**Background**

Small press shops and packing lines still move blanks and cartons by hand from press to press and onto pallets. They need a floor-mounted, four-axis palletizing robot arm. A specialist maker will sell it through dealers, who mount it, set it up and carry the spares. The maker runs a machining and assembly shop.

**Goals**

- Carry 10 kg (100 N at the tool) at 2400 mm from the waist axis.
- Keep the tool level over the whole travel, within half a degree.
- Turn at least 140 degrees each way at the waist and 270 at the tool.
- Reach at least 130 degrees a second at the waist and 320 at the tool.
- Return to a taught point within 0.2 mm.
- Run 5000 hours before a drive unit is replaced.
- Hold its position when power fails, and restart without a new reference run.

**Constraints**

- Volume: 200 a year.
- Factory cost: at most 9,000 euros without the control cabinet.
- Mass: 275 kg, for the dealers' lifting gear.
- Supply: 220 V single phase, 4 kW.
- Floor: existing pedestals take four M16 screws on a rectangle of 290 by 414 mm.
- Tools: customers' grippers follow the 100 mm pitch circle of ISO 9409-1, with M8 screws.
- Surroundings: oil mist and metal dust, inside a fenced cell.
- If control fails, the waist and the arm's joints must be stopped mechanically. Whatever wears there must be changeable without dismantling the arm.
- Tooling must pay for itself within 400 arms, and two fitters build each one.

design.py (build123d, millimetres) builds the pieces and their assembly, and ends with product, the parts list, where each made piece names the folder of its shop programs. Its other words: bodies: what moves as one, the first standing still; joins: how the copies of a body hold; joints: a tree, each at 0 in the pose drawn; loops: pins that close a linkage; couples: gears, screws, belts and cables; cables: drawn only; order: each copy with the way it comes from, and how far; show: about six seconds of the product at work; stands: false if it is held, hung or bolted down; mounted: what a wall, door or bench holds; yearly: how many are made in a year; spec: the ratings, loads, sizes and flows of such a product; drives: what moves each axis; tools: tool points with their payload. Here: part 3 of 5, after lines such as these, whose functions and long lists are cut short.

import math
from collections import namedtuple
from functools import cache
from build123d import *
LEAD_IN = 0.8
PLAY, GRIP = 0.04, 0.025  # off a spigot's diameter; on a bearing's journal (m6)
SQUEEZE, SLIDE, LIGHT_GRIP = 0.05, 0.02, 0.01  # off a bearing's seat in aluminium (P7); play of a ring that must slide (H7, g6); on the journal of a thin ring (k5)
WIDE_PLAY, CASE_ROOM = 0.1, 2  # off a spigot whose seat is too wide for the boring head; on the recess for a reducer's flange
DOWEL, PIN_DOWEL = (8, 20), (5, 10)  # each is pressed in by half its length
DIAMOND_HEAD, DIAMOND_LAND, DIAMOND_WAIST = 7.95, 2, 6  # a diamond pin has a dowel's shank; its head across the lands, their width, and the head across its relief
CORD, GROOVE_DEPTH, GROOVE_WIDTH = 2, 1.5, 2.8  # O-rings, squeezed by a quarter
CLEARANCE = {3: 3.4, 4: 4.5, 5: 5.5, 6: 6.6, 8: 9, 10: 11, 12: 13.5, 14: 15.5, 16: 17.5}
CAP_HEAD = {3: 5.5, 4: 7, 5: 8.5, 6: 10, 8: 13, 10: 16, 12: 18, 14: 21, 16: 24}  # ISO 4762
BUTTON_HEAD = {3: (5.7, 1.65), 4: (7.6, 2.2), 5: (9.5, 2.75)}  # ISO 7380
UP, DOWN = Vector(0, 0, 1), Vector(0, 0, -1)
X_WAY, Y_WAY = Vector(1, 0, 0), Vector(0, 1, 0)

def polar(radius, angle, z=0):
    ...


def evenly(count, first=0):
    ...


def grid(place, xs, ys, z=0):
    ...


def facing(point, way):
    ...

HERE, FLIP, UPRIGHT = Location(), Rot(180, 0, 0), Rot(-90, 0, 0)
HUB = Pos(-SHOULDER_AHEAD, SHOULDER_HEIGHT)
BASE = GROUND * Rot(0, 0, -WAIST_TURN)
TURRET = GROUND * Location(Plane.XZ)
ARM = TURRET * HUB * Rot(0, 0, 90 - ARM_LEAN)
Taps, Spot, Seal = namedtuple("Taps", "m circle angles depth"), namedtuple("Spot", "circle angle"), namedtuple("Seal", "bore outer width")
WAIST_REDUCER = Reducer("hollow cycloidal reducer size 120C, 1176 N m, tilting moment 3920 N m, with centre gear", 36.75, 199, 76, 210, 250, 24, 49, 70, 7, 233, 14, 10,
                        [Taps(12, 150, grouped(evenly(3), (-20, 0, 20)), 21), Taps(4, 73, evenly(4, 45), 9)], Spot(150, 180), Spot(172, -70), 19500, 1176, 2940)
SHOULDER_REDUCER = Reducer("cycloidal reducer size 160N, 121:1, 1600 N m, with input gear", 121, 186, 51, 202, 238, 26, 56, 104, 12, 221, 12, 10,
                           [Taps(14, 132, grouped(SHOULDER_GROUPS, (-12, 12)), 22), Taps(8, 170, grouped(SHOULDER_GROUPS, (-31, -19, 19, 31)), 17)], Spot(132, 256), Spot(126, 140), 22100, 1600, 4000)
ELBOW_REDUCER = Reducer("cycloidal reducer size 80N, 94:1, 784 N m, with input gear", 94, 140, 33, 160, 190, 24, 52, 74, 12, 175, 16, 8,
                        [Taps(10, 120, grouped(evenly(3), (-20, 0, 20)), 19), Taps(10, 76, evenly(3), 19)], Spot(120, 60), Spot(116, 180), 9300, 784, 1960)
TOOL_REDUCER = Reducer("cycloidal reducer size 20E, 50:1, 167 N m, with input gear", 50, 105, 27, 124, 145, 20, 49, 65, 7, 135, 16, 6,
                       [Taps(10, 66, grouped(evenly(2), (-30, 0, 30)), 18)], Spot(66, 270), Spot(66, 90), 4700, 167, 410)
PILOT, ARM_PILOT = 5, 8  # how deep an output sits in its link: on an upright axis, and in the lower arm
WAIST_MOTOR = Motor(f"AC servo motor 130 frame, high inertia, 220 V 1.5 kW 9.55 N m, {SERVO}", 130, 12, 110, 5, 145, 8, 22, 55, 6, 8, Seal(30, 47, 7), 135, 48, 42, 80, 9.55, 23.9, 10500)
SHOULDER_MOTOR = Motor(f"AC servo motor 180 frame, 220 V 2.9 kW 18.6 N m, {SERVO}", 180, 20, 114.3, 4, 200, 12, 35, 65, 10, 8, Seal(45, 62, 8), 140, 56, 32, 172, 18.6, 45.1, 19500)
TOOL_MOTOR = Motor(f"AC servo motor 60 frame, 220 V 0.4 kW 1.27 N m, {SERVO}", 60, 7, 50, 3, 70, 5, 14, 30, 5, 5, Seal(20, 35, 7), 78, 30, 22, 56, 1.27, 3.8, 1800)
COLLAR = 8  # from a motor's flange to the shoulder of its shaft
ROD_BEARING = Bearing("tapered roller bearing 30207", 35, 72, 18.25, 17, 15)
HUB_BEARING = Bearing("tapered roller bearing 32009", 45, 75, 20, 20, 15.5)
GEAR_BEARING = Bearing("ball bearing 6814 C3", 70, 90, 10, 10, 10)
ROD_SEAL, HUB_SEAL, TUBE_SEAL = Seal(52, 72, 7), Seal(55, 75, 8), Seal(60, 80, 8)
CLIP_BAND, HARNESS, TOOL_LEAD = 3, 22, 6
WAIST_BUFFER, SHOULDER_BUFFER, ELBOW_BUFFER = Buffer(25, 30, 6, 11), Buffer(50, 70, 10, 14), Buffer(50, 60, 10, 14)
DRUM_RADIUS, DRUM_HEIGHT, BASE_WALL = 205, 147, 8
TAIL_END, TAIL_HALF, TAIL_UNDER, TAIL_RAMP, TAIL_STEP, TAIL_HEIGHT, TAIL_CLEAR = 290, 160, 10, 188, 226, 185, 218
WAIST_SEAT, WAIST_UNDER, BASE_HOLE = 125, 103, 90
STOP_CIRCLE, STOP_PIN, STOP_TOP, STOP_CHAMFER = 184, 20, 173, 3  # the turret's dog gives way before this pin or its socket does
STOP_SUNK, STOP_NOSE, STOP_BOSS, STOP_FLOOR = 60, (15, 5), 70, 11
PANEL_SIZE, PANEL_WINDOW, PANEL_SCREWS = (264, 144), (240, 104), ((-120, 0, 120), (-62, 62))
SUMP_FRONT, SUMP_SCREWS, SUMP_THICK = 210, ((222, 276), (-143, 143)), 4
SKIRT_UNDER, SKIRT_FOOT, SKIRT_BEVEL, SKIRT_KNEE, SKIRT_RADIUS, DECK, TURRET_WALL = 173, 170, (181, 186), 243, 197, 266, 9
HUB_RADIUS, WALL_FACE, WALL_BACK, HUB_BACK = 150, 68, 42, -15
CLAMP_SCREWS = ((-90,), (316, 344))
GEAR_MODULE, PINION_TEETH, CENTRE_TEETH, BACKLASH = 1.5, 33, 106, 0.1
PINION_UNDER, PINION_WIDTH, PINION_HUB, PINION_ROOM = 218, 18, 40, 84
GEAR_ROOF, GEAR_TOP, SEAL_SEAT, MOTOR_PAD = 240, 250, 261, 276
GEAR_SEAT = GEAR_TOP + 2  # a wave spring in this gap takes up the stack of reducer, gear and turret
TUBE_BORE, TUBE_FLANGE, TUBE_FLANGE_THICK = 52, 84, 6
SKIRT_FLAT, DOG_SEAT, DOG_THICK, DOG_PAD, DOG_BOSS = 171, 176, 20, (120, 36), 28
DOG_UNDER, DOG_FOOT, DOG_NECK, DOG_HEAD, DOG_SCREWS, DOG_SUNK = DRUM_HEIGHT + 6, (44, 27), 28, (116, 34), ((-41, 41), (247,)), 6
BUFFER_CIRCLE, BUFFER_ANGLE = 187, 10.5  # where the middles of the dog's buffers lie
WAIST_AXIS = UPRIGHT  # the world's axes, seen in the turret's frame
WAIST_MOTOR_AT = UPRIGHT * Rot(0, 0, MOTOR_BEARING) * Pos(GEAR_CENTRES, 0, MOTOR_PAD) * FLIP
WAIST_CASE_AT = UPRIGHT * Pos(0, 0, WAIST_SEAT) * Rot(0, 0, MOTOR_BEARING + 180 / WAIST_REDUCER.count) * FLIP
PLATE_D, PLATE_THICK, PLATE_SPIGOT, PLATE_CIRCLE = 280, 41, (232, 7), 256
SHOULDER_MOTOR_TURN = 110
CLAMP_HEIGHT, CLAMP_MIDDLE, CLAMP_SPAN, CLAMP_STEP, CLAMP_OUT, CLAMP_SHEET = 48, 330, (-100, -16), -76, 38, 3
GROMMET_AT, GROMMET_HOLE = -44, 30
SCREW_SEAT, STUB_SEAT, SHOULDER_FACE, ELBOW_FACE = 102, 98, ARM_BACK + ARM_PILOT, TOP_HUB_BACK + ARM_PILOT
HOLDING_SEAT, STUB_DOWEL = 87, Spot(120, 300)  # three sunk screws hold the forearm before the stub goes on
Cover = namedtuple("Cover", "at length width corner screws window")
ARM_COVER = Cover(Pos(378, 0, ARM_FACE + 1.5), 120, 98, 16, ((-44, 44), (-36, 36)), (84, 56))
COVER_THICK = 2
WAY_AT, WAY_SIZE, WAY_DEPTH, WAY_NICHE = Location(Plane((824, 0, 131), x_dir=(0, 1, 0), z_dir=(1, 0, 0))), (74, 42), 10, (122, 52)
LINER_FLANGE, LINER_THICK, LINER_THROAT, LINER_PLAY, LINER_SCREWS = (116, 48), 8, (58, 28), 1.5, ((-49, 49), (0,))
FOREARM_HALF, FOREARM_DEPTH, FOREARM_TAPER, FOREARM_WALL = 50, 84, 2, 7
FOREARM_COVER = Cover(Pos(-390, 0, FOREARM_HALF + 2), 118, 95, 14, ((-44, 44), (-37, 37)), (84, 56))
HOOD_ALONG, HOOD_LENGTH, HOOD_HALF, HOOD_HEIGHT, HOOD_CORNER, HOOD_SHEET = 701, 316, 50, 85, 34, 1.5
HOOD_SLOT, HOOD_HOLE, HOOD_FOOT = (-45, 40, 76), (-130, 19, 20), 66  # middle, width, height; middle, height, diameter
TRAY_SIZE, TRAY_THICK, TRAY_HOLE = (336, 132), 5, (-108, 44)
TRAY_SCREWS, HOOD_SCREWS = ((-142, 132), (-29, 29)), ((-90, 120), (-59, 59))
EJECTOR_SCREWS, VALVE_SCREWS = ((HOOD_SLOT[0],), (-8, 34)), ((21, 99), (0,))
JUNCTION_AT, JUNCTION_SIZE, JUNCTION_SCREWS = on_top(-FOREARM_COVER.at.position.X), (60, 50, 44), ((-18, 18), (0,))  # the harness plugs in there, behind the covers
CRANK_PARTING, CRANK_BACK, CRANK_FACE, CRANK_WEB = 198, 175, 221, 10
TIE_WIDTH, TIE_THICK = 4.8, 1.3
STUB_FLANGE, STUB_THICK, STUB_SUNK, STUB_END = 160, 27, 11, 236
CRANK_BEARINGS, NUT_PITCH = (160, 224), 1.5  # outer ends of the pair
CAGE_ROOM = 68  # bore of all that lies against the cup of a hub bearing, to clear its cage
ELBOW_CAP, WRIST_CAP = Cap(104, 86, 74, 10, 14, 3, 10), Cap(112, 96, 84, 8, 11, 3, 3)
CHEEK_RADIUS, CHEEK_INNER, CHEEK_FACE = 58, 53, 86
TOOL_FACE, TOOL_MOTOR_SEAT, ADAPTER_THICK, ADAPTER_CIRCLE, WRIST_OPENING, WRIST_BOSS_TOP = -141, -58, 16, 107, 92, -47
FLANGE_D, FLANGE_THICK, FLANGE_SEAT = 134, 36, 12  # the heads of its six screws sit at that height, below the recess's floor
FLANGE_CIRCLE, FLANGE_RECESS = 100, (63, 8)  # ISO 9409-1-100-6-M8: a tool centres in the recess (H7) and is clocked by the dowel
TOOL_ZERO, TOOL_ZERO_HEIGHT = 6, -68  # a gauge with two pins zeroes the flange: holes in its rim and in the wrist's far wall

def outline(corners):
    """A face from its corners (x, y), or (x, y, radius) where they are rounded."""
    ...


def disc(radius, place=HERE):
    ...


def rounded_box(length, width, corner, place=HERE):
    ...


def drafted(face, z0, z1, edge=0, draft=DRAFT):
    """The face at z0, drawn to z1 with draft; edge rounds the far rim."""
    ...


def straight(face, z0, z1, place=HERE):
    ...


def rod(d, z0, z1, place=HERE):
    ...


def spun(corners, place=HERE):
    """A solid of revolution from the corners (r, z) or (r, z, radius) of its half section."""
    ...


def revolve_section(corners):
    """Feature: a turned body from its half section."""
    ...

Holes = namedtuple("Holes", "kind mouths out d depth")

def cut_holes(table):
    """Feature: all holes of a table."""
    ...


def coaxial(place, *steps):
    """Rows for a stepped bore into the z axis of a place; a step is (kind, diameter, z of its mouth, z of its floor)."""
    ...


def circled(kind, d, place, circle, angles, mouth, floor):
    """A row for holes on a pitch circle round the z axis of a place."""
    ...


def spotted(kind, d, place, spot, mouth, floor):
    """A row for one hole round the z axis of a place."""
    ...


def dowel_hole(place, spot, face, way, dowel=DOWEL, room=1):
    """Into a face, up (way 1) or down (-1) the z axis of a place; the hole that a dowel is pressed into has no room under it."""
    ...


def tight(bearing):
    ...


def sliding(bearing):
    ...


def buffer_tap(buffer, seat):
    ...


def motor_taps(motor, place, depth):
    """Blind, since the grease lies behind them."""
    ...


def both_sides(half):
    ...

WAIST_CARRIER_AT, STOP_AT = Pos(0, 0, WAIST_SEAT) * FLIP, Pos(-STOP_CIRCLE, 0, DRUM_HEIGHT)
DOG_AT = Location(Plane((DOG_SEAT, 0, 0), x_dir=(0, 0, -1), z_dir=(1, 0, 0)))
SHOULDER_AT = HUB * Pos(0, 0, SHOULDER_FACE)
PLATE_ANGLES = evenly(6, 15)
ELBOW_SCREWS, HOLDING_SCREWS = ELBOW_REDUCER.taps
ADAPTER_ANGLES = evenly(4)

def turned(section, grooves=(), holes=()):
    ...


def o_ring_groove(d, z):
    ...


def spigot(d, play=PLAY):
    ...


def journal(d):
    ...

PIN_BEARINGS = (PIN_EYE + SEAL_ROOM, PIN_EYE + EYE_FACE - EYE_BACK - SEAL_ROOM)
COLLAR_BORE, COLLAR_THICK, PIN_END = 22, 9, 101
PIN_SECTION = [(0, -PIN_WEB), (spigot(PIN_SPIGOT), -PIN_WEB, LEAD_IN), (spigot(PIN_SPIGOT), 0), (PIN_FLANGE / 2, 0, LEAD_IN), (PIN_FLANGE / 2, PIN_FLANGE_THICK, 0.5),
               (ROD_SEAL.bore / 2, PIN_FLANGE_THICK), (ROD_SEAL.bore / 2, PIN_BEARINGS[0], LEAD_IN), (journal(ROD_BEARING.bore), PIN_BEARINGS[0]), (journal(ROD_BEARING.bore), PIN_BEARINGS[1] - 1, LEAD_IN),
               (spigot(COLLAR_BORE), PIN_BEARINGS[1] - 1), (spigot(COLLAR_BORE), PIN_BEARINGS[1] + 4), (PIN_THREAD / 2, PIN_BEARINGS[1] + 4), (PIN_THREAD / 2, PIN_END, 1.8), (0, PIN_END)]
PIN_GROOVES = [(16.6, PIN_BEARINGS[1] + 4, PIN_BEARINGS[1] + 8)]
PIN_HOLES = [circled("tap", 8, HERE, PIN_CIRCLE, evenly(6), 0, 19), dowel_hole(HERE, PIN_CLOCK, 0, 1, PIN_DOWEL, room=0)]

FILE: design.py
def make_rod_pin():
    return turned(PIN_SECTION, PIN_GROOVES, PIN_HOLES)


COLLAR_SECTION = [(COLLAR_BORE / 2, 0, 0.5), (ROD_SEAL.bore / 2, 0, LEAD_IN), (ROD_SEAL.bore / 2, COLLAR_THICK, LEAD_IN), (COLLAR_BORE / 2, COLLAR_THICK, 0.5)]


def make_seal_collar():
    return turned(COLLAR_SECTION)


# Each pair of cones is set to 0.03 of preload: with the cups pressed in, the distance between the cones is measured, and the spacer is made up to it with shims.
# The pack is drawn for bearings of nominal width; their tolerances and fits ask for 0.45 to 1.3, in steps of 0.05.
SETTING_SHIM = 0.5
PIN_ABUTMENT, STUB_ABUTMENT = 43, 51  # outside of all that lies against the small face of a cone (30207, 32009), to clear its cage
PIN_SHIM, STUB_SHIM = (ROD_BEARING.bore + 0.1, PIN_ABUTMENT, SETTING_SHIM), (HUB_BEARING.bore + 0.1, STUB_ABUTMENT, SETTING_SHIM)


def spacer_section(bearing, outer, ends):
    """A ring between two cones, with its faces ground parallel."""
    bore, length = bearing.bore + 0.1, ends[1] - ends[0] - 2 * bearing.cone - SETTING_SHIM
    return [(bore / 2, 0, 0.5), (outer / 2, 0, 0.5), (outer / 2, length, 0.5), (bore / 2, length, 0.5)]


PIN_SPACER_SECTION, STUB_SPACER_SECTION = spacer_section(ROD_BEARING, PIN_ABUTMENT, PIN_BEARINGS), spacer_section(HUB_BEARING, STUB_ABUTMENT, CRANK_BEARINGS)


def make_pin_spacer():
    return turned(PIN_SPACER_SECTION)


def make_stub_spacer():
    return turned(STUB_SPACER_SECTION)


STUB_TOP, STUB_NECK, STUB_NOTCH, STUB_JOURNAL = STUB_SEAT + STUB_THICK, (72, 142), 30, HUB_BEARING.bore - SLIDE
STUB_SECTION = [(0, STUB_SEAT), (spigot(STUB_FLANGE, WIDE_PLAY), STUB_SEAT, LEAD_IN), (spigot(STUB_FLANGE, WIDE_PLAY), STUB_TOP, LEAD_IN), (STUB_NECK[0] / 2, STUB_TOP), (STUB_NECK[0] / 2, STUB_NECK[1], 1),
                (HUB_SEAL.bore / 2, STUB_NECK[1]), (HUB_SEAL.bore / 2, CRANK_BEARINGS[0], LEAD_IN), (STUB_JOURNAL / 2, CRANK_BEARINGS[0]),
                (STUB_JOURNAL / 2, CRANK_BEARINGS[1] - 3), (HUB_BEARING.bore / 2, CRANK_BEARINGS[1] - 1), (HUB_BEARING.bore / 2, STUB_END, 1.2), (0, STUB_END)]
STUB_GROOVES = [(42.6, CRANK_BEARINGS[1] - 3.5, CRANK_BEARINGS[1] - 0.5)]
STUB_HOLES = [circled("spot", CAP_HEAD[10] + 1.5, HERE, ELBOW_SCREWS.circle, ELBOW_SCREWS.angles, STUB_TOP, STUB_TOP - STUB_SUNK),
              circled("through", CLEARANCE[10], HERE, ELBOW_SCREWS.circle, ELBOW_SCREWS.angles, STUB_TOP - STUB_SUNK, STUB_SEAT), dowel_hole(HERE, STUB_DOWEL, STUB_SEAT, 1)]
STUB_NOTCH_PLAN = both_sides([(-STUB_FLANGE / 2 - 20, -STUB_NOTCH / 2), (14 - ELBOW_REDUCER.way.circle / 2, -STUB_NOTCH / 2, 12)])


def make_crank_stub():
    with BuildPart() as stub:
        add(turned(STUB_SECTION, STUB_GROOVES, STUB_HOLES))
        add(straight(outline(STUB_NOTCH_PLAN), STUB_SEAT, STUB_TOP), mode=Mode.SUBTRACT)  # round the grease plug
    return stub.part


SHIM = (CAGE_ROOM, HUB_BEARING.outer - 0.2, 0.5)  # picked in steps of 0.05 to set the wrist's bearings, whose cups slide
WRIST_BEARING_END = CHEEK_FACE - WRIST_CAP.spigot - SHIM[2]
SHAFT_HALF, SHAFT_BORE, SHAFT_FLAT, SHAFT_FLAT_WIDTH = WRIST_BEARING_END - 1, 24, 21, 16
SHAFT_SECTION = [(SHAFT_BORE / 2, -SHAFT_HALF), (journal(HUB_BEARING.bore), -SHAFT_HALF, 1), (journal(HUB_BEARING.bore), SHAFT_HALF, 1), (SHAFT_BORE / 2, SHAFT_HALF)]


def make_wrist_shaft():
    with BuildPart() as shaft:
        revolve_section(SHAFT_SECTION)
        with Locations((0, -SHAFT_FLAT, 0)):
            Box(HUB_BEARING.bore, 5, SHAFT_FLAT_WIDTH, align=(Align.CENTER, Align.MAX, Align.CENTER), mode=Mode.SUBTRACT)
    return shaft.part


SPACER_BORE, SPACER_LENGTH = 45.1, WRIST_BEARING_END - HUB_BEARING.width - FOREARM_HALF - 1
SPACER_SECTION = [(SPACER_BORE / 2, 0, 0.5), (HUB_SEAL.bore / 2, 0, LEAD_IN), (HUB_SEAL.bore / 2, SPACER_LENGTH, LEAD_IN), (SPACER_BORE / 2, SPACER_LENGTH, 0.5)]


def make_seal_spacer():
    return turned(SPACER_SECTION)


CAP_WEB = 4.5


def cap_section(cap):
    return [(0, cap.room), (CAGE_ROOM / 2, cap.room), (CAGE_ROOM / 2, -cap.spigot), (spigot(tight(HUB_BEARING)), -cap.spigot, 0.5), (spigot(tight(HUB_BEARING)), 0), (cap.d / 2, 0, 0.3),
            (cap.d / 2, cap.flange, 1), (cap.crown / 2, cap.flange), (cap.crown / 2, cap.height, 1), (0, cap.height)]


def cap_holes(cap):
    return [circled("spot", CAP_HEAD[5] + 1, HERE, cap.circle, evenly(6), cap.flange, CAP_WEB), circled("through", CLEARANCE[5], HERE, cap.circle, evenly(6), CAP_WEB, 0)]


def make_elbow_cap():
    return turned(cap_section(ELBOW_CAP), holes=cap_holes(ELBOW_CAP))


def make_wrist_cap():
    return turned(cap_section(WRIST_CAP), holes=cap_holes(WRIST_CAP))


FLANGE_FACE, TOOL_SCREWS = FLANGE_THICK - PILOT, TOOL_REDUCER.taps[0]
FLANGE_SECTION = [(0, 0), (TOOL_REDUCER.output / 2, 0), (TOOL_REDUCER.output / 2, -PILOT, LEAD_IN), (spigot(FLANGE_D), -PILOT, 0.5), (spigot(FLANGE_D), FLANGE_FACE, 1), (0, FLANGE_FACE)]
FLANGE_HOLES = [*coaxial(HERE, ("seat", FLANGE_RECESS[0], FLANGE_FACE, FLANGE_FACE - FLANGE_RECESS[1])),
                circled("spot", CAP_HEAD[10] + 2, HERE, TOOL_SCREWS.circle, TOOL_SCREWS.angles, FLANGE_FACE, FLANGE_SEAT), circled("through", CLEARANCE[10], HERE, TOOL_SCREWS.circle, TOOL_SCREWS.angles, FLANGE_SEAT, 0),
                circled("tap", 8, HERE, FLANGE_CIRCLE, evenly(6, 30), FLANGE_FACE, FLANGE_FACE - 16), circled("ream", 8, HERE, FLANGE_CIRCLE, [0], FLANGE_FACE, FLANGE_FACE - 10),
                dowel_hole(HERE, TOOL_REDUCER.dowel, 0, 1), spotted("spot", 12, HERE, TOOL_REDUCER.way, FLANGE_FACE, FLANGE_SEAT), spotted("tap through", 10, HERE, TOOL_REDUCER.way, FLANGE_SEAT, 0),
                Holes("ream", [Vector(0, -FLANGE_D / 2, FLANGE_FACE - FLANGE_THICK / 2)], -Y_WAY, TOOL_ZERO, 8)]


def make_tool_flange():
    return turned(FLANGE_SECTION, holes=FLANGE_HOLES)


PLATE_BORE, PLATE_SUNK, PLATE_PLUG = 70, 8.5, polar(96, SHOULDER_MOTOR_TURN + 180, -PLATE_THICK)
PLATE_ROOM, PLATE_FLOOR = SHOULDER_REDUCER.spigot + 4, SHOULDER_FACE - SHOULDER_REDUCER.length - 2 - HUB_BACK  # the reducer's back reaches into the plate
PLATE_SECTION = [(PLATE_BORE / 2, SHOULDER_MOTOR.pilot + 1 - PLATE_THICK), (SHOULDER_MOTOR.spigot / 2, SHOULDER_MOTOR.pilot + 1 - PLATE_THICK), (SHOULDER_MOTOR.spigot / 2, -PLATE_THICK, LEAD_IN),
                 (PLATE_D / 2, -PLATE_THICK, 2), (PLATE_D / 2, 0, 0.5), (spigot(PLATE_SPIGOT[0], WIDE_PLAY), 0), (spigot(PLATE_SPIGOT[0], WIDE_PLAY), PLATE_SPIGOT[1], LEAD_IN),
                 (PLATE_ROOM / 2, PLATE_SPIGOT[1], LEAD_IN), (PLATE_ROOM / 2, PLATE_FLOOR), (PLATE_BORE / 2, PLATE_FLOOR, 0.5)]
PLATE_GROOVES = [o_ring_groove(PLATE_SPIGOT[0], PLATE_SPIGOT[1] / 2)]
PLATE_MOTOR_AT = Pos(0, 0, -PLATE_THICK) * Rot(0, 0, SHOULDER_MOTOR_TURN)
PLATE_HOLES = [circled("spot", CAP_HEAD[8] + 2, HERE, PLATE_CIRCLE, PLATE_ANGLES, -PLATE_THICK, PLATE_SUNK - PLATE_THICK), circled("through", CLEARANCE[8], HERE, PLATE_CIRCLE, PLATE_ANGLES, PLATE_SUNK - PLATE_THICK, 0),
               motor_taps(SHOULDER_MOTOR, PLATE_MOTOR_AT, 18), Holes("tap through", [PLATE_PLUG], DOWN, 10, PLATE_THICK + PLATE_FLOOR)]


def make_motor_plate():
    return turned(PLATE_SECTION, PLATE_GROOVES, PLATE_HOLES)


ADAPTER_BORE, ADAPTER_TAPS, ADAPTER_PLUG = 34, 10.5, Spot(78, 0)
ADAPTER_SECTION = [(ADAPTER_BORE / 2, TOOL_MOTOR.pilot + 1), (TOOL_MOTOR.spigot / 2, TOOL_MOTOR.pilot + 1), (TOOL_MOTOR.spigot / 2, 0, 0.5), (spigot(TOOL_REDUCER.spigot, WIDE_PLAY), 0, LEAD_IN),
                   (spigot(TOOL_REDUCER.spigot, WIDE_PLAY), ADAPTER_THICK, 0.5), (ADAPTER_BORE / 2, ADAPTER_THICK, 0.5)]
ADAPTER_GROOVES = [o_ring_groove(TOOL_REDUCER.spigot, 5)]
ADAPTER_HOLES = [circled("tap", 5, HERE, ADAPTER_CIRCLE, ADAPTER_ANGLES, 0, ADAPTER_TAPS), motor_taps(TOOL_MOTOR, HERE, ADAPTER_TAPS), spotted("tap through", 10, HERE, ADAPTER_PLUG, 0, ADAPTER_THICK)]


def make_motor_adapter():
    return turned(ADAPTER_SECTION, ADAPTER_GROOVES, ADAPTER_HOLES)


TUBE_LENGTH, TUBE_SCREWS, TUBE_RING = DECK - WAIST_SEAT, WAIST_REDUCER.taps[1], 14
TUBE_SECTION = [(TUBE_BORE / 2, -TUBE_FLANGE_THICK, 1.5), (TUBE_FLANGE / 2, -TUBE_FLANGE_THICK, 0.5), (TUBE_FLANGE / 2, 0, 0.5), (spigot(TUBE_SEAL.bore), 0), (spigot(TUBE_SEAL.bore), TUBE_LENGTH, 1), (TUBE_BORE / 2, TUBE_LENGTH, 1.5)]
TUBE_GROOVES = [o_ring_groove(TUBE_SEAL.bore, TUBE_RING)]
TUBE_HOLES = [circled("through", CLEARANCE[4], HERE, TUBE_SCREWS.circle, TUBE_SCREWS.angles, -TUBE_FLANGE_THICK, 0)]


def make_cable_tube():
    return turned(TUBE_SECTION, TUBE_GROOVES, TUBE_HOLES)


STOP_SECTION = [(0, -STOP_SUNK), (STOP_NOSE[0] / 2, -STOP_SUNK, 0.5), (STOP_NOSE[0] / 2, STOP_NOSE[1] - STOP_SUNK), (spigot(STOP_PIN), STOP_NOSE[1] - STOP_SUNK, 1),
                (spigot(STOP_PIN), STOP_TOP - DRUM_HEIGHT, STOP_CHAMFER), (0, STOP_TOP - DRUM_HEIGHT)]
STOP_HOLES = coaxial(HERE, ("tap", 8, -STOP_SUNK, 17 - STOP_SUNK))


def make_stop_pin():
    return turned(STOP_SECTION, holes=STOP_HOLES)


def gear_face(teeth):
    """An involute spur gear of 20 degrees, with a tooth on +X."""
    pitch = GEAR_MODULE * teeth / 2
    base, tip, root = pitch * math.cos(math.radians(20)), pitch + GEAR_MODULE, pitch - 1.25 * GEAR_MODULE
    involute = lambda r: math.degrees(math.sqrt(r * r - base * base) / base - math.acos(base / r))
    half = lambda r: math.degrees((math.pi * GEAR_MODULE / 2 - BACKLASH) / (2 * pitch)) + involute(pitch) - involute(max(r, base))
    low, edges = max(base, root + 0.3 * GEAR_MODULE), []
    for middle in evenly(teeth):
        flank = lambda side: [polar(r, middle + side * half(r)) for r in (low, pitch, tip)]
        foot = lambda side, at=middle: polar(root, at + side * (half(low) + math.degrees(0.12 * GEAR_MODULE / root)))
        edges += [Edge.make_line(foot(-1), flank(-1)[0]), Edge.make_three_point_arc(*flank(-1)), Edge.make_line(flank(-1)[2], flank(1)[2]), Edge.make_three_point_arc(*flank(1)[::-1]),
                  Edge.make_line(flank(1)[0], foot(1)), Edge.make_line(foot(1), foot(-1, middle + 360 / teeth))]
    return Face(Wire(edges))


def keyway_reach(motor):
    return motor.shaft / 2 + {5: 2.3, 6: 2.8, 10: 3.3}[motor.key]  # DIN 6885


def keyway(motor, z0, z1):
    return straight(outline(both_sides([(0, -motor.key / 2), (keyway_reach(motor), -motor.key / 2)])), z0, z1)


PINION_END, PINION_TIP = MOTOR_PAD - PINION_UNDER, GEAR_MODULE * (PINION_TEETH + 2)
PINION_SECTION = [(WAIST_MOTOR.shaft / 2, COLLAR, 0.5), (PINION_HUB / 2, COLLAR, 0.5), (PINION_HUB / 2, PINION_END - PINION_WIDTH), (PINION_TIP / 2, PINION_END - PINION_WIDTH, 0.5),
                  (PINION_TIP / 2, PINION_END, 0.5), (WAIST_MOTOR.shaft / 2, PINION_END, 0.5)]


def make_pinion():
    with BuildPart() as pinion:
        revolve_section(PINION_SECTION)
        add(straight(gear_face(PINION_TEETH), 0, PINION_END + 1), mode=Mode.INTERSECT)
        add(keyway(WAIST_MOTOR, COLLAR, PINION_END), mode=Mode.SUBTRACT)
    return pinion.part


# ================================================================ sheet pieces
def pierced(face, holes=(), windows=()):
    """A flat blank with round holes (diameter, points) and other cut-outs."""
    with BuildSketch(mode=Mode.PRIVATE) as blank:
        add(face)
        for d, points in holes:
            with Locations(*points):
                Circle(d / 2, mode=Mode.SUBTRACT)
        for window in windows:
            add(window, mode=Mode.SUBTRACT)
    return blank.face()


def plate(blank, thickness, holes=()):
    with BuildPart() as piece:
        extrude(blank, thickness)
        cut_holes(holes)
    return piece.part


def cover_blank(cover, screw=5):
    return pierced(rounded_box(cover.length, cover.width, cover.corner), [(CLEARANCE[screw], grid(HERE, *cover.screws))])


def make_arm_cover():
    return plate(cover_blank(ARM_COVER), COVER_THICK)


def make_forearm_cover():
    return plate(cover_blank(FOREARM_COVER), COVER_THICK)


def sump_blank():
    return pierced(outline(both_sides([(SUMP_FRONT, 1 - TAIL_HALF, 4), (TAIL_END - 1, 1 - TAIL_HALF, 7)])), [(CLEARANCE[4], grid(HERE, *SUMP_SCREWS))])


def make_bottom_plate():
    return plate(sump_blank(), SUMP_THICK)


PANEL_THICK, GASKET_THICK = 4, 2  # the gasket is drawn as cut, before the screws squeeze it
SOCKET_SIZE, SOCKET_CUT, SOCKET_SCREWS = (93, 43), (65, 35), ((-41.5, 41.5), (-16, 16))  # heavy-duty connector, size 10 B
SOCKETS = [Pos(x, 0) * Rot(0, 0, 90) for x in (21, 96)]  # power, signal; a finger goes between their levers
LEVER_SIZE = (104, 57)
BOARD_AT, BOARD_SIZE, BOARD_SCREWS, BOARD_THICK, STANDOFF = Pos(-88, 0) * Rot(0, 0, 90), (88, 50), ((-39, 39), (-20, 20)), 1.6, (4.2, 10)
BOARD_PLUG, BOARD_CELL, CELL_PEGS = (-20, -17), (-26, 9), ((2.75, 6), (49.25, -6))  # holder for an AA cell
BATTERY_COVER = Cover(BOARD_AT, 112, 64, 6, ((-50.5, 50.5), (-20, 20)), (91, 54))  # it carries the board, so that the cell is changed from outside
AIR_INLET, EARTH_STUD = Vector(-34, -25), Vector(-34, 25)
PANEL_HOLES = [Holes("tap through", [*(p for at in SOCKETS for p in grid(at, *SOCKET_SCREWS, PANEL_THICK)), *grid(BOARD_AT, *BATTERY_COVER.screws, PANEL_THICK)], UP, 4, PANEL_THICK)]
STANDOFF_HOLES = [Holes("through", grid(HERE, *BOARD_SCREWS, COVER_THICK), UP, STANDOFF[0], COVER_THICK)]


def panel_blank():
    return pierced(rounded_box(*PANEL_SIZE, 10), [(CLEARANCE[5], grid(HERE, *PANEL_SCREWS)), (CLEARANCE[6], [EARTH_STUD]), (BULKHEAD.m + 0.5, [AIR_INLET])],
                   [*(rounded_box(*SOCKET_CUT, 2, at) for at in SOCKETS), rounded_box(*BATTERY_COVER.window, 3, BOARD_AT)])


def make_connector_plate():
    return plate(panel_blank(), PANEL_THICK, PANEL_HOLES)


def make_battery_cover():
    return plate(cover_blank(BATTERY_COVER, 4), COVER_THICK, STANDOFF_HOLES)


def gasket_blank():
    return pierced(rounded_box(*PANEL_SIZE, 10), [(CLEARANCE[5], grid(HERE, *PANEL_SCREWS))], [rounded_box(*PANEL_WINDOW, 12)])


def make_gasket():
    return plate(gasket_blank(), GASKET_THICK)


DOG_SEATS = [DOG_AT.inverse() * WAIST_AXIS * Rot(0, 0, side * BUFFER_ANGLE) * facing((BUFFER_CIRCLE, -side * WAIST_BUFFER.height / 2, DOG_UNDER + WAIST_BUFFER.d / 2 + 0.5), Y_WAY * side) for side in (1, -1)]
DOG_HOLES = [Holes("spot", grid(HERE, *DOG_SCREWS, DOG_THICK), UP, CAP_HEAD[14] + 2, DOG_SUNK), Holes("through", grid(HERE, *DOG_SCREWS, DOG_THICK - DOG_SUNK), UP, CLEARANCE[14], DOG_THICK - DOG_SUNK),
             *(buffer_tap(WAIST_BUFFER, seat) for seat in DOG_SEATS)]
DOG_ANKLE = DOG_UNDER + DOG_FOOT[1] + 10


def dog_blank():
    chin, crown = (DOG_SCREWS[1][0] + side * DOG_HEAD[1] / 2 for side in (-1, 1))
    half = [(DOG_FOOT[0] / 2, DOG_UNDER), (DOG_FOOT[0] / 2, DOG_UNDER + DOG_FOOT[1]), (DOG_NECK / 2, DOG_ANKLE, 10), (DOG_NECK / 2, chin, 10), (DOG_HEAD[0] / 2, chin, 6), (DOG_HEAD[0] / 2, crown, 6)]
    return outline(half + [(-c[0], *c[1:]) for c in reversed(half)])


def make_stop_dog():
    with BuildPart() as dog:
        extrude(dog_blank(), DOG_THICK)
        for seat in DOG_SEATS:  # square to the stop pin's path
            add(rod(2 * DOG_FOOT[1], 0, DOG_THICK, seat), mode=Mode.SUBTRACT)
        cut_holes(DOG_HOLES)
    return dog.part


def make_battery_board():
    return plate(pierced(rounded_box(*BOARD_SIZE, 2), [(3.2, grid(HERE, *BOARD_SCREWS)), (2.6, [Vector(BOARD_CELL) + peg for peg in CELL_PEGS])]), BOARD_THICK)


TRAY_HOLES = [Holes("tap through", [p for screws in (HOOD_SCREWS, EJECTOR_SCREWS, VALVE_SCREWS) for p in grid(HERE, *screws, TRAY_THICK)], UP, 4, TRAY_THICK)]


def tray_blank():
    return pierced(rounded_box(*TRAY_SIZE, 5), [(CLEARANCE[5], grid(HERE, *TRAY_SCREWS)), (TRAY_HOLE[1], [(TRAY_HOLE[0], 0)])])


def make_valve_tray():
    return plate(tray_blank(), TRAY_THICK, TRAY_HOLES)


def make_hood():
    t, half, top = HOOD_SHEET, HOOD_HALF, HOOD_HEIGHT
    outer = [(HOOD_FOOT, t), (half, t, t), (half, top, 2 * t)]
    inner = [(half - t, top - t, t), (half - t, 0, 2 * t), (HOOD_FOOT, 0)]
    mirrored = lambda corners: [(-c[0], *c[1:]) for c in reversed(corners)]
    end, shoulder = HOOD_LENGTH / 2, HOOD_LENGTH / 2 - HOOD_CORNER
    side = [(end, -1), (end, top - 2 * t - HOOD_CORNER), (shoulder, top - 2 * t), (shoulder, top + 1)]
    middle, width, height = HOOD_SLOT
    with BuildPart() as hood:
        add(straight(outline(outer + mirrored(outer) + mirrored(inner) + inner), -end, end, Location(Plane.YZ)))
        add(straight(outline(side + mirrored(side)), -HOOD_FOOT - 1, HOOD_FOOT + 1, Location(Plane.XZ)), mode=Mode.INTERSECT)
        add(straight(rounded_box(width, 2 * height, 6, Pos(middle, 0)), 0, HOOD_FOOT + 1, Location(Plane.XZ)), mode=Mode.SUBTRACT)
        add(rod(HOOD_HOLE[2], 0, half + 1, Location(Plane.XZ) * Pos(*HOOD_HOLE[:2])), mode=Mode.SUBTRACT)
        cut_holes([Holes("through", grid(HERE, *HOOD_SCREWS, t), UP, CLEARANCE[4], t)])
    return hood.part


def make_cable_clamp():
    t, (x0, x1) = CLAMP_SHEET, CLAMP_SPAN
    step = [(x0, 0), (CLAMP_STEP + t, 0, 2 * t), (CLAMP_STEP + t, CLAMP_OUT - t, t), (x1, CLAMP_OUT - t), (x1, CLAMP_OUT), (CLAMP_STEP, CLAMP_OUT, 2 * t), (CLAMP_STEP, t, t), (x0, t)]
    with BuildPart() as clamp:
        add(straight(outline(step), -CLAMP_HEIGHT / 2, CLAMP_HEIGHT / 2, Location(Plane.XZ)))
        cut_holes([Holes("through", grid(Pos(0, -CLAMP_MIDDLE), *CLAMP_SCREWS, t), UP, CLEARANCE[6], t), Holes("through", [Vector(GROMMET_AT, 0, CLAMP_OUT)], UP, GROMMET_HOLE, t)])
    return clamp.part


# ================================================================ printed pieces
def make_way_liner():
    """One half; the two are set round the harness after it is pulled in."""
    stadium = lambda length, width: rounded_box(length, width, width / 2 - 0.5)
    with BuildPart() as liner:
        extrude(rounded_box(*LINER_FLANGE, 8), LINER_THICK)
        extrude(stadium(*(size - 2 * LINER_PLAY for size in WAY_SIZE)), -WAY_DEPTH - 3)
        add(straight(stadium(*LINER_THROAT), -WAY_DEPTH - 3, LINER_THICK), mode=Mode.SUBTRACT)
        fillet(liner.faces().sort_by(Axis.Z)[-1].inner_wires()[0].edges(), LINER_THICK)
        fillet(liner.faces().sort_by(Axis.Z)[0].inner_wires()[0].edges(), 5)
        cut_holes([Holes("through", grid(HERE, *LINER_SCREWS, LINER_THICK), UP, CLEARANCE[5], LINER_THICK)])
        split(bisect_by=Plane.YZ.offset(0.2))
    return liner.part


# ================================================================ bought units
RUN = 0.05  # between the parts of a unit that turn on each other
MAIN_BEARING = (9, 11)  # radial height inside the output's diameter, width


def bearing_spans(reducer):
    width = MAIN_BEARING[1]
    return [(-24 - width, -24), (5 - reducer.length, 5 - reducer.length + width)]

def make_reducer_case(reducer):
    r, body, (front, back) = reducer.output / 2, spigot(reducer.spigot), bearing_spans(reducer)
    section = [(r + RUN, -reducer.gap), (body - 0.5, -reducer.gap, 0.5), (body - 0.5, reducer.thick - reducer.seat), (reducer.flange / 2, reducer.thick - reducer.seat, 0.5), (reducer.flange / 2, -reducer.seat, 0.5),
               (body, -reducer.seat), (body, -reducer.length, LEAD_IN), (r + RUN, -reducer.length), (r + RUN, back[0]), (r + 2, back[0]), (r + 2, back[1]), (r - 4, back[1]),
               (r - 4, front[0]), (r + 2, front[0]), (r + 2, front[1]), (r + RUN, front[1])]
    holes = [circled("through", CLEARANCE[reducer.screw], HERE, reducer.circle, evenly(reducer.count), reducer.thick - reducer.seat, -reducer.seat)]
    return turned(section, [o_ring_groove(reducer.spigot, -reducer.seat - 6)], holes)


def make_main_bearing(reducer):
    r, (height, width) = reducer.output / 2, MAIN_BEARING
    return turned([(r - height + RUN, 0.5), (r - 1, 0.5), (r + 0.5, 0), (r + 2, 0), (r + 2, width), (r + 0.5, width), (r - 1, width - 0.5), (r - height + RUN, width - 0.5)])


def face_groove(bore, place=HERE):
    """For an O-ring in the face z = 0 of a place."""
    middle = bore + CORD
    return rod(middle + GROOVE_WIDTH, -GROOVE_DEPTH, 0, place).cut(rod(middle - GROOVE_WIDTH, -GROOVE_DEPTH, 0, place))


def output_rings(reducer):
    """The O-rings that keep the grease from the screws in an output's face: bore and place, by name."""
    rings = {} if reducer is WAIST_REDUCER else {"bore": (reducer.bore + 5, HERE)}
    return {**rings, "grease way": (16, Pos(polar((reducer.way.circle - 3) / 2, reducer.way.angle)))}


def make_reducer_carrier(reducer):
    r, waist, (front, back) = spigot(reducer.output), reducer.output / 2 - MAIN_BEARING[0], bearing_spans(reducer)
    bore = [(reducer.bore / 2, -reducer.length), (reducer.bore / 2, 0)]
    if reducer is WAIST_REDUCER:  # seats of the centre gear's bearing and of the cable tube
        seat = GEAR_BEARING.width - reducer.length
        bore = [(sliding(GEAR_BEARING) / 2, -reducer.length, 0.5), (sliding(GEAR_BEARING) / 2, seat), (reducer.bore / 2 + 2, seat), (reducer.bore / 2 + 2, -24), (TUBE_SEAL.bore / 2, -24), (TUBE_SEAL.bore / 2, 0, LEAD_IN)]
    section = [(r, 0, 0.5), (r, front[1]), (r - 2, front[1]), (r - 2, front[1] - 0.5 + RUN), (waist, front[1] - 0.5 + RUN), (waist, back[0] + 0.5 - RUN), (r - 2, back[0] + 0.5 - RUN), (r - 2, back[0]), (r, back[0]), (r, -reducer.length), *bore]
    holes = [circled("tap", t.m, HERE, t.circle, t.angles, 0, -t.depth) for t in reducer.taps]
    holes += [circled("through", 6, HERE, reducer.way.circle - 6, [reducer.way.angle], 0, -reducer.length), dowel_hole(HERE, reducer.dowel, 0, -1, room=0)]
    with BuildPart() as carrier:
        add(turned(section, holes=holes))
        for size, place in output_rings(reducer).values():
            add(face_groove(size, place), mode=Mode.SUBTRACT)
    return carrier.part


def make_input_gear(reducer, motor, end):
    """Its teeth are not drawn. It is placed on the motor's flange, and ends at z = end."""
    hub, stem = reducer.bore / 2 - 1, 0.36 * reducer.bore
    with BuildPart() as gear:
        revolve_section([(motor.shaft / 2, COLLAR, 0.5), (hub, COLLAR, 0.5), (hub, motor.reach + 6, 2), (stem, motor.reach + 6), (stem, end - 12), (hub, end - 12), (hub, end, 0.5),
                         (CLEARANCE[motor.end_screw] / 2, end), (CLEARANCE[motor.end_screw] / 2, motor.reach + 1), (motor.shaft / 2, motor.reach + 1)])
        add(keyway(motor, COLLAR, motor.reach), mode=Mode.SUBTRACT)
    return gear.part


CENTRE_GEAR_FOOT = WAIST_SEAT + WAIST_REDUCER.length - GEAR_BEARING.width


def make_centre_gear():
    seat, top, bore = (GEAR_BEARING.bore + LIGHT_GRIP) / 2, WAIST_SEAT + WAIST_REDUCER.length, TUBE_SEAL.bore / 2 + 1
    with BuildPart() as gear:
        revolve_section([(bore, CENTRE_GEAR_FOOT), (seat, CENTRE_GEAR_FOOT, 0.5), (seat, top), (38, top), (38, top + 1.5), (48, top + 1.5), (48, top + 14), (38, top + 14), (38, GEAR_ROOF), (seat, GEAR_ROOF), (seat, GEAR_TOP, 0.5), (bore, GEAR_TOP)])
        add(straight(gear_face(CENTRE_TEETH), PINION_UNDER + 1, PINION_UNDER + PINION_WIDTH - 2).cut(rod(2 * bore + 2, 0, DECK)))
    return gear.part


def motor_plan(motor):
    half = motor.frame / 2
    if motor is SHOULDER_MOTOR:
        return disc(half - 2)
    notch = motor.circle / 2 * math.sqrt(0.5) - CAP_HEAD[motor.screw] / 2 - 1.5
    corner = [(half, notch, 1), (notch, notch, CAP_HEAD[motor.screw] / 2), (notch, half, 1)]
    return outline([(*tuple((Rot(0, 0, angle) * Pos(c[0], c[1])).position)[:2], c[2]) for angle in evenly(4) for c in corner])


def motor_sockets(motor):
    """Where the power and the encoder cable plug in."""
    reach = 0.2 * motor.frame ** 0.9 + 4
    return (Vector(0, -motor.frame / 2 - reach, -motor.stator - motor.brake / 2), Vector(0, -motor.frame / 2 - reach, -motor.stator - motor.brake - motor.encoder / 2))


def keyed_mouth(place, d):
    """The mouth of a round socket that faces up the z axis of a place: a groove for the plug's shell, broken by a key."""
    return rod(d - 2, -6, 0).cut(rod(d - 6, -6, 0), straight(outline(both_sides([(0, -1), (d, -1)])), -6, 0)).moved(place)


def socket_on(motor, end, d):
    return rod(d, 0, -end.Y - 0.3 * motor.cap, facing(end, Y_WAY)).cut(keyed_mouth(facing(end, -Y_WAY), d))


def rotor_sizes(motor):
    return motor.seal.bore, 0.5 * motor.frame  # journal, magnets


def make_motor_stator(motor):
    neck, magnets = rotor_sizes(motor)
    with BuildPart() as stator:
        extrude(rounded_box(motor.frame, motor.frame, 0.13 * motor.frame), -motor.flange)
        extrude(motor_plan(motor), -motor.stator)
        add(rod(motor.spigot - PLAY, 0, motor.pilot))
        if motor is SHOULDER_MOTOR:  # the cable duct and ribs on its round body
            for angle, width, reach, z0, z1 in ((28, 24, 108, -motor.stator, -motor.flange), (76, 8, 94, -motor.stator, -40), (108, 16, 106, -90, -motor.flange)):
                add(straight(rounded_box(40, width, 3, Rot(0, 0, angle) * Pos(reach - 20, 0)), z0, z1))
        add(rod(neck + 2 * RUN, -motor.stator, motor.pilot), mode=Mode.SUBTRACT)
        add(rod(magnets + 1, 14 - motor.stator, -motor.flange - 8), mode=Mode.SUBTRACT)
        add(rod(motor.seal.outer, motor.pilot - motor.seal.width, motor.pilot), mode=Mode.SUBTRACT)
        add(face_groove(face_ring(motor)), mode=Mode.SUBTRACT)
        cut_holes([circled("through", CLEARANCE[motor.screw], HERE, motor.circle, evenly(4, 45), 0, -motor.flange)])
    return stator.part


def face_ring(motor):
    """Bore of the O-ring in a motor's flange."""
    return round(motor.spigot + 3)


def make_motor_brake(motor):
    neck, magnets = rotor_sizes(motor)
    z0, z1 = -motor.stator - motor.brake, -motor.stator
    with BuildPart() as brake:
        add(straight(motor_plan(motor), z0, z1))
        add(socket_on(motor, motor_sockets(motor)[0], min(0.6 * motor.brake, 28)))
        if motor is SHOULDER_MOTOR:
            add(straight(rounded_box(40, 24, 3, Rot(0, 0, 28) * Pos(88, 0)), z0, z1))
            add(straight(rounded_box(30, 30, 4, Rot(0, 0, -14) * Pos(88, 0)), z0, z1 - 4))
        add(rod(motor.shaft + 1, z0, z1), mode=Mode.SUBTRACT)
        add(rod(1.4 * magnets + 1, z0 + 8, z0 + 12 + 2 * RUN), mode=Mode.SUBTRACT)
    return brake.part


def make_motor_encoder(motor):
    z1 = -motor.stator - motor.brake
    with BuildPart() as encoder:
        add(drafted(disc(motor.cap / 2) if motor.frame > 100 else motor_plan(motor), z1, z1 - motor.encoder, 0.8 if motor.frame < 100 else 5, 0.5))
        add(socket_on(motor, motor_sockets(motor)[1], min(0.6 * motor.encoder, 22)))
        add(rod(0.55 * motor.cap, z1 - motor.encoder + 5, z1), mode=Mode.SUBTRACT)
    return encoder.part


def make_motor_rotor(motor):
    neck, magnets = rotor_sizes(motor)
    tail = -motor.stator - motor.brake
    with BuildPart() as rotor:
        add(rod(motor.shaft - GRIP, tail - 8, motor.reach))
        add(rod(neck, 1 - motor.stator, COLLAR))
        add(rod(magnets, 14 + RUN - motor.stator, -motor.flange - 8 - RUN))
        add(rod(1.4 * magnets, tail + 8 + RUN, tail + 12 + RUN))  # brake disc
        add(rod(0.45 * motor.cap, tail - 9, tail - 7))  # encoder disc
        add(straight(outline(both_sides([(0, GRIP - motor.key / 2), (keyway_reach(motor) - 0.3, GRIP - motor.key / 2)])), COLLAR + 3, motor.reach - 2))
        cut_holes([Holes("tap", [UP * motor.reach], UP, motor.end_screw, 2.5 * motor.end_screw)])
    return rotor.part


def make_cone(bearing):
    """Inner ring and rollers; the back face is z = 0."""
    wide, narrow = bearing.outer / 2 - 4.5, bearing.outer / 2 - 8
    start = bearing.width - bearing.cup
    return turned([(bearing.bore / 2, 0, 0.5), (bearing.bore / 2 + 7, 0), (wide - RUN, start), (narrow - RUN + (wide - narrow) * (bearing.width - bearing.cone) / bearing.cup, bearing.cone), (bearing.bore / 2, bearing.cone, 0.5)])


def make_cup(bearing):
    wide, narrow = bearing.outer / 2 - 4.5, bearing.outer / 2 - 8
    start = bearing.width - bearing.cup
    return turned([(wide, start), (bearing.outer / 2, start, 0.5), (bearing.outer / 2, bearing.width, 0.5), (narrow, bearing.width)])


def race(bearing, gap):
    r, width = bearing.bore / 2 + 3.5 + gap, bearing.width
    return [(r, 0), (r, 0.3 * width), (r - 1.2, width / 2), (r, 0.7 * width), (r, width)]


def make_inner_ring(bearing):
    return turned([(bearing.bore / 2, 0, 0.3), *race(bearing, 0), (bearing.bore / 2, bearing.width, 0.3)])


def make_outer_ring(bearing):
    r = bearing.outer / 2
    return turned([(r, 0, 0.3), (r, bearing.width, 0.3), (r - 5, bearing.width), *[(x, min(max(z, 0.4), bearing.width - 0.4)) for x, z in race(bearing, RUN)[::-1]], (r - 5, 0)])


def make_lip_seal(seal):
    """Its lip points to +z; its rubber jacket is oversize."""
    inner, outer = seal.bore / 2, seal.outer / 2 + 0.02
    return turned([(inner + 1, 0), (outer, 0, 0.4), (outer, seal.width, 0.4), (outer - 2, seal.width), (outer - 2, 2.5), (inner + 3, 2.5), (inner + 3, seal.width - 1), (inner + 1, seal.width - 1), (inner, seal.width - 2), (inner, seal.width - 2.6), (inner + 1, 2.5)])


def make_o_ring(bore):
    with BuildPart() as seal:
        Torus((bore + CORD) / 2, CORD / 2)
    return seal.part


def hexagon(across_flats, z0, z1):
    return straight(outline([tuple(polar(across_flats / math.sqrt(3), angle))[:2] for angle in evenly(6)]), z0, z1)


@cache
def make_screw(standard, m, length):
    key = {3: 2.5, 4: 3, 5: 4, 6: 5, 8: 6, 10: 8, 12: 10, 14: 12, 16: 14}[m]
    shank = [(0, -length), (m / 2, -length, min(0.12 * m, 0.6)), (m / 2, 0)]
    if standard == "ISO4762":
        head, top, socket = [(CAP_HEAD[m] / 2, 0), (CAP_HEAD[m] / 2, m, 0.08 * m), (0, m)], m, key
    elif standard == "ISO7380":
        d, top = BUTTON_HEAD[m]
        head, socket = [(d / 2, 0), (d / 2, 0.15 * top), (0.45 * d, 0.4 * top), (0.2 * d, top), (0, top)], 0.6 * m
    else:
        head, top, socket = [(0, 0)], 0, m / 2
    with BuildPart() as screw:
        revolve_section(shank + head)
        add(hexagon(socket, top - 0.55 * (top or m), top), mode=Mode.SUBTRACT)
    return screw.part


def make_dowel(d, length):
    return turned([(0, 0), (d / 2, 0, 0.1 * d), (d / 2, length, 0.1 * d), (0, length)])


def make_diamond_pin():
    """Its shank lies below z = 0; its head bears along Y, and is relieved along X."""
    radius, half, head = DOWEL[0] / 2, DOWEL[1] / 2, DIAMOND_HEAD / 2
    relief = outline([(DIAMOND_LAND / 2, -head), (DIAMOND_WAIST / 2, 0), (DIAMOND_LAND / 2, head), (DOWEL[0], head), (DOWEL[0], -head)])
    with BuildPart() as pin:
        revolve_section([(0, -half), (radius, -half, LEAD_IN), (radius, 0), (head, 0), (head, half, LEAD_IN), (0, half)])
        with PolarLocations(0, 2):
            add(straight(relief, 0, half), mode=Mode.SUBTRACT)
    return pin.part


WAVE_SPRING, WAVES, WAVE_FREE = (81, 89, 0.8), 5, 3.3  # bore, outside, strip


def make_wave_spring():
    bore, outer, strip = WAVE_SPRING
    lift, half = GEAR_SEAT - GEAR_TOP + 0.2 - strip, 180 / WAVES
    section = lambda angle: rounded_box((outer - bore) / 2, strip, 0.1, Rot(0, 0, angle) * Pos((outer + bore) / 4, 0, strip / 2 - 0.1 + lift * math.sin(math.radians(WAVES * angle / 2)) ** 2) * Rot(90, 0, 0))
    with BuildPart() as spring:
        for first in evenly(2 * WAVES):
            loft([section(first + half * k / 4) for k in range(5)])
    return spring.part


def make_washer(bore, outer, thickness):
    return turned([(bore / 2, 0), (outer / 2, 0), (outer / 2, thickness), (bore / 2, thickness)])


def make_nut(m, across_flats, height):
    with BuildPart() as nut:
        revolve_section([(m / 2, 0), (across_flats / math.sqrt(3), 0, 0.07 * across_flats), (across_flats / math.sqrt(3), height, 0.07 * across_flats), (m / 2, height)])
        add(hexagon(across_flats, 0, height), mode=Mode.INTERSECT)
    return nut.part


LOCK_NUT, PIN_NUT = (65, 12), (30, 10)


def make_lock_nut():
    d, height = LOCK_NUT
    with BuildPart() as nut:
        revolve_section([(HUB_BEARING.bore / 2, 0), (d / 2, 0, 4), (d / 2, height, 0.5), (HUB_BEARING.bore / 2, height)])
        with PolarLocations(d / 2, 4):
            Box(5, 6, 2 * height + 2, mode=Mode.SUBTRACT)
    return nut.part


def make_buffer(size):
    return turned([(0, -size.stud), (size.screw / 2, -size.stud, 0.5), (size.screw / 2, 0), (size.d / 2, 0), (size.d / 2, size.height, 2), (0, size.height)])


def make_cable_tie(tie):
    """Round a rim of the crank and the harness that lies on it."""
    with BuildSketch() as loop:
        with BuildLine():
            Polyline((-tie.rim, tie.span[0]), (0, tie.span[0]), (0, CRANK_FACE), (-tie.rim, tie.span[1]), close=True)
            Polyline(*[Vector(tie.harness) + polar(HARNESS / 2 + 1, angle) for angle in evenly(12)], close=True)
        inside = make_hull().face()
        offset(amount=TIE_THICK)
        add(inside, mode=Mode.SUBTRACT)
    with BuildPart() as strap:
        add(straight(loop.face(), -TIE_WIDTH / 2, TIE_WIDTH / 2, Location(Plane.XZ)))
    return strap.part


def make_grommet(hole, sheet, bore, lip):
    """In a sheet from z = -sheet to 0."""
    r = hole / 2
    return turned([(bore / 2, -sheet - 2), (r + 3, -sheet - 2, 1), (r + 3, -sheet), (r, -sheet), (r, 0), (r + 4, 0), (r + 4, lip, 1.5), (bore / 2, lip)])


Fitting = namedtuple("Fitting", "m thread flats hexagon body")
FITTING, BULKHEAD = Fitting(12, 6, 14, 8, 20), Fitting(16, 20, 19, 5, 16)  # the gripper's own fitting goes into the wrist's port from below


def make_air_fitting(size):
    with BuildPart() as fitting:
        add(rod(size.m, -size.thread, 0))
        add(hexagon(size.flats, 0, size.hexagon))
        add(rod(13, size.hexagon, size.body))
        add(rod(8, -size.thread, size.body), mode=Mode.SUBTRACT)
    return fitting.part


def make_cable_clip(size):
    """A lined band round the cables, with its two ends under one screw."""
    outer, length = size.bore / 2 + CLIP_BAND, size.reach + size.width / 2
    with BuildPart() as clip:
        add(rod(2 * outer, -size.width / 2, size.width / 2, Location(Plane.YZ)))
        add(straight(rounded_box(size.width, length, 2, Pos(0, -length / 2)), size.bore / 2, outer))
        add(rod(size.bore, -size.width, size.width, Location(Plane.YZ)), mode=Mode.SUBTRACT)
        cut_holes([Holes("through", [Vector(0, -size.reach, outer)], UP, CLEARANCE[size.screw], CLIP_BAND)])
    return clip.part


def make_tube_bush():
    """It lines a rim of the cable tube, from z = 0 down."""
    r = TUBE_BORE / 2
    with BuildPart() as bush:
        add(spun([(r - 2.5, -10), (r, -10), (r, 0), (r + 3, 0), (r + 3, 4, 1.5), (r - 2.5, 4, 3.5)]))
    return bush.part


LUG_THICK, LUG_END = 0.8, Vector(20, 0, 2.5)


def make_earth_lug():
    with BuildPart() as terminal:
        extrude(pierced(rounded_box(20, 11, 5, Pos(4.5, 0)), [(6.4, [(0, 0)])]), LUG_THICK)
        add(rod(2 * LUG_END.Z - 0.2, 11, LUG_END.X, Pos(0, 0, LUG_END.Z) * Rot(0, 90, 0)))
    return terminal.part


# The junction block hangs from z = 0; its sockets, by what plugs into them, are (place, diameter).
JUNCTION_SOCKETS = {
    "harness": (facing((JUNCTION_SIZE[0] / 2, 0, -22), X_WAY), 34),
    **{name: (facing((x, 8, -JUNCTION_SIZE[2]), DOWN), 20) for name, x in (("elbow power", 13), ("elbow signal", -13))},
    **{name: (facing((-JUNCTION_SIZE[0] / 2, y, z), -X_WAY), 16) for name, y, z in (("tool power", 12, -33), ("tool signal", 12, -12), ("valves", -12, -12), ("air", -12, -33))},
}
JUNCTION_HOLES = [Holes("tap", grid(HERE, *JUNCTION_SCREWS), UP, 5, 10)]


def make_junction_block():
    with BuildPart() as block:
        extrude(rounded_box(*JUNCTION_SIZE[:2], 3), -JUNCTION_SIZE[2])
        for place, d in JUNCTION_SOCKETS.values():
            add(keyed_mouth(place, d), mode=Mode.SUBTRACT)
        cut_holes(JUNCTION_HOLES)
    return block.part


SOCKET_FLANGE, SOCKET_DEPTH = 4, 20


def make_socket():
    with BuildPart() as socket:
        extrude(pierced(rounded_box(*SOCKET_SIZE, 4), [(CLEARANCE[4], grid(HERE, *SOCKET_SCREWS))]), SOCKET_FLANGE)
        extrude(rounded_box(SOCKET_CUT[0] + 8, SOCKET_SIZE[1], 4), 28)
        add(straight(rounded_box(SOCKET_CUT[0] - 1, SOCKET_CUT[1] - 1, 2), -SOCKET_DEPTH, 0))
        levers = pierced(rounded_box(*LEVER_SIZE, 6), windows=[rounded_box(LEVER_SIZE[0] - 8, LEVER_SIZE[1] - 6, 3)])
        add(straight(levers, 6, 20).cut(straight(rounded_box(30, LEVER_SIZE[1] + 4, 1), 0, 30)))  # the two locking levers, shut
        for x in (-22, 22):
            add(rod(7, -LEVER_SIZE[1] / 2 + 1, LEVER_SIZE[1] / 2 - 1, Pos(x, 0, 10) * UPRIGHT))
        add(straight(outline([(-33, -17), (33, -17), (33, 11), (27, 17), (-33, 17)]), 14, 28), mode=Mode.SUBTRACT)  # keyed mouth
        with Locations((0, 0, 14)), GridLocations(7.5, 9, 7, 3):
            Hole(1.25, 10)
    return socket.part


VALVE_FOOT, EJECTOR_SIZE, VALVE_SIZE = 5.5, (34, 44, 72), (62, 70, 52)


def make_ejector():
    length, width, height = EJECTOR_SIZE
    with BuildPart() as ejector:
        extrude(pierced(rounded_box(length, 92, 3, Pos(EJECTOR_SCREWS[0][0], 0)), [(CLEARANCE[4], grid(HERE, *EJECTOR_SCREWS))]), VALVE_FOOT)
        add(straight(rounded_box(length, width - 14, 3, Pos(EJECTOR_SCREWS[0][0], -31)), 0, height - 31))
        add(straight(rounded_box(length - 12, 26, 3, Pos(EJECTOR_SCREWS[0][0], 13)), 0, height - 20))
    return ejector.part


SWITCH_AT = Pos(EJECTOR_SCREWS[0][0], -32, EJECTOR_SIZE[2] - 31)
SWITCH_SOCKET, VALVE_SOCKETS = facing((15, 0, 15), X_WAY), [facing((33, y, 40), -X_WAY) for y in (22, -24)]


def make_vacuum_switch():
    with BuildPart() as switch:
        Box(30, 32, 30, align=(Align.CENTER, Align.CENTER, Align.MIN))
        with Locations((0, -16, 18)):
            Box(22, 2, 16, mode=Mode.SUBTRACT)  # display
        with Locations((0, -16, 5)), GridLocations(8, 0, 3, 1):
            Box(5, 1.5, 3)  # keys
        add(keyed_mouth(SWITCH_SOCKET, 10), mode=Mode.SUBTRACT)
    return switch.part


def make_valve_block():
    length, width, height = VALVE_SIZE
    middle = Pos(sum(VALVE_SCREWS[0]) / 2, 0)
    with BuildPart() as valves:
        extrude(pierced(rounded_box(length + 28, 40, 3, middle), [(CLEARANCE[4], grid(HERE, *VALVE_SCREWS))]), VALVE_FOOT)
        add(straight(rounded_box(length, 50, 2, middle), 0, 24))
        for x in (-16, 16):
            add(straight(rounded_box(22, width, 2, middle * Pos(x, 0)), 24, height))
        for place in VALVE_SOCKETS:
            add(keyed_mouth(place, 12), mode=Mode.SUBTRACT)
    return valves.part


# ================================================================ where the small pieces sit
def flipped(place, z):
    return place * Pos(0, 0, z) * FLIP


def raised(place, z):
    return place * Pos(0, 0, z)


Drive = namedtuple("Drive", "reducer motor case output motor_at gear_end end_screw case_screw motor_screw")
WAIST = Drive(WAIST_REDUCER, WAIST_MOTOR, TURRET * WAIST_CASE_AT, BASE * WAIST_CARRIER_AT, TURRET * WAIST_MOTOR_AT, PINION_END + 3, 20, 40, 25)
SHOULDER = Drive(SHOULDER_REDUCER, SHOULDER_MOTOR, TURRET * SHOULDER_AT, raised(ARM, SHOULDER_FACE), raised(TURRET * HUB, HUB_BACK) * PLATE_MOTOR_AT, 113, 60, 40, 35)
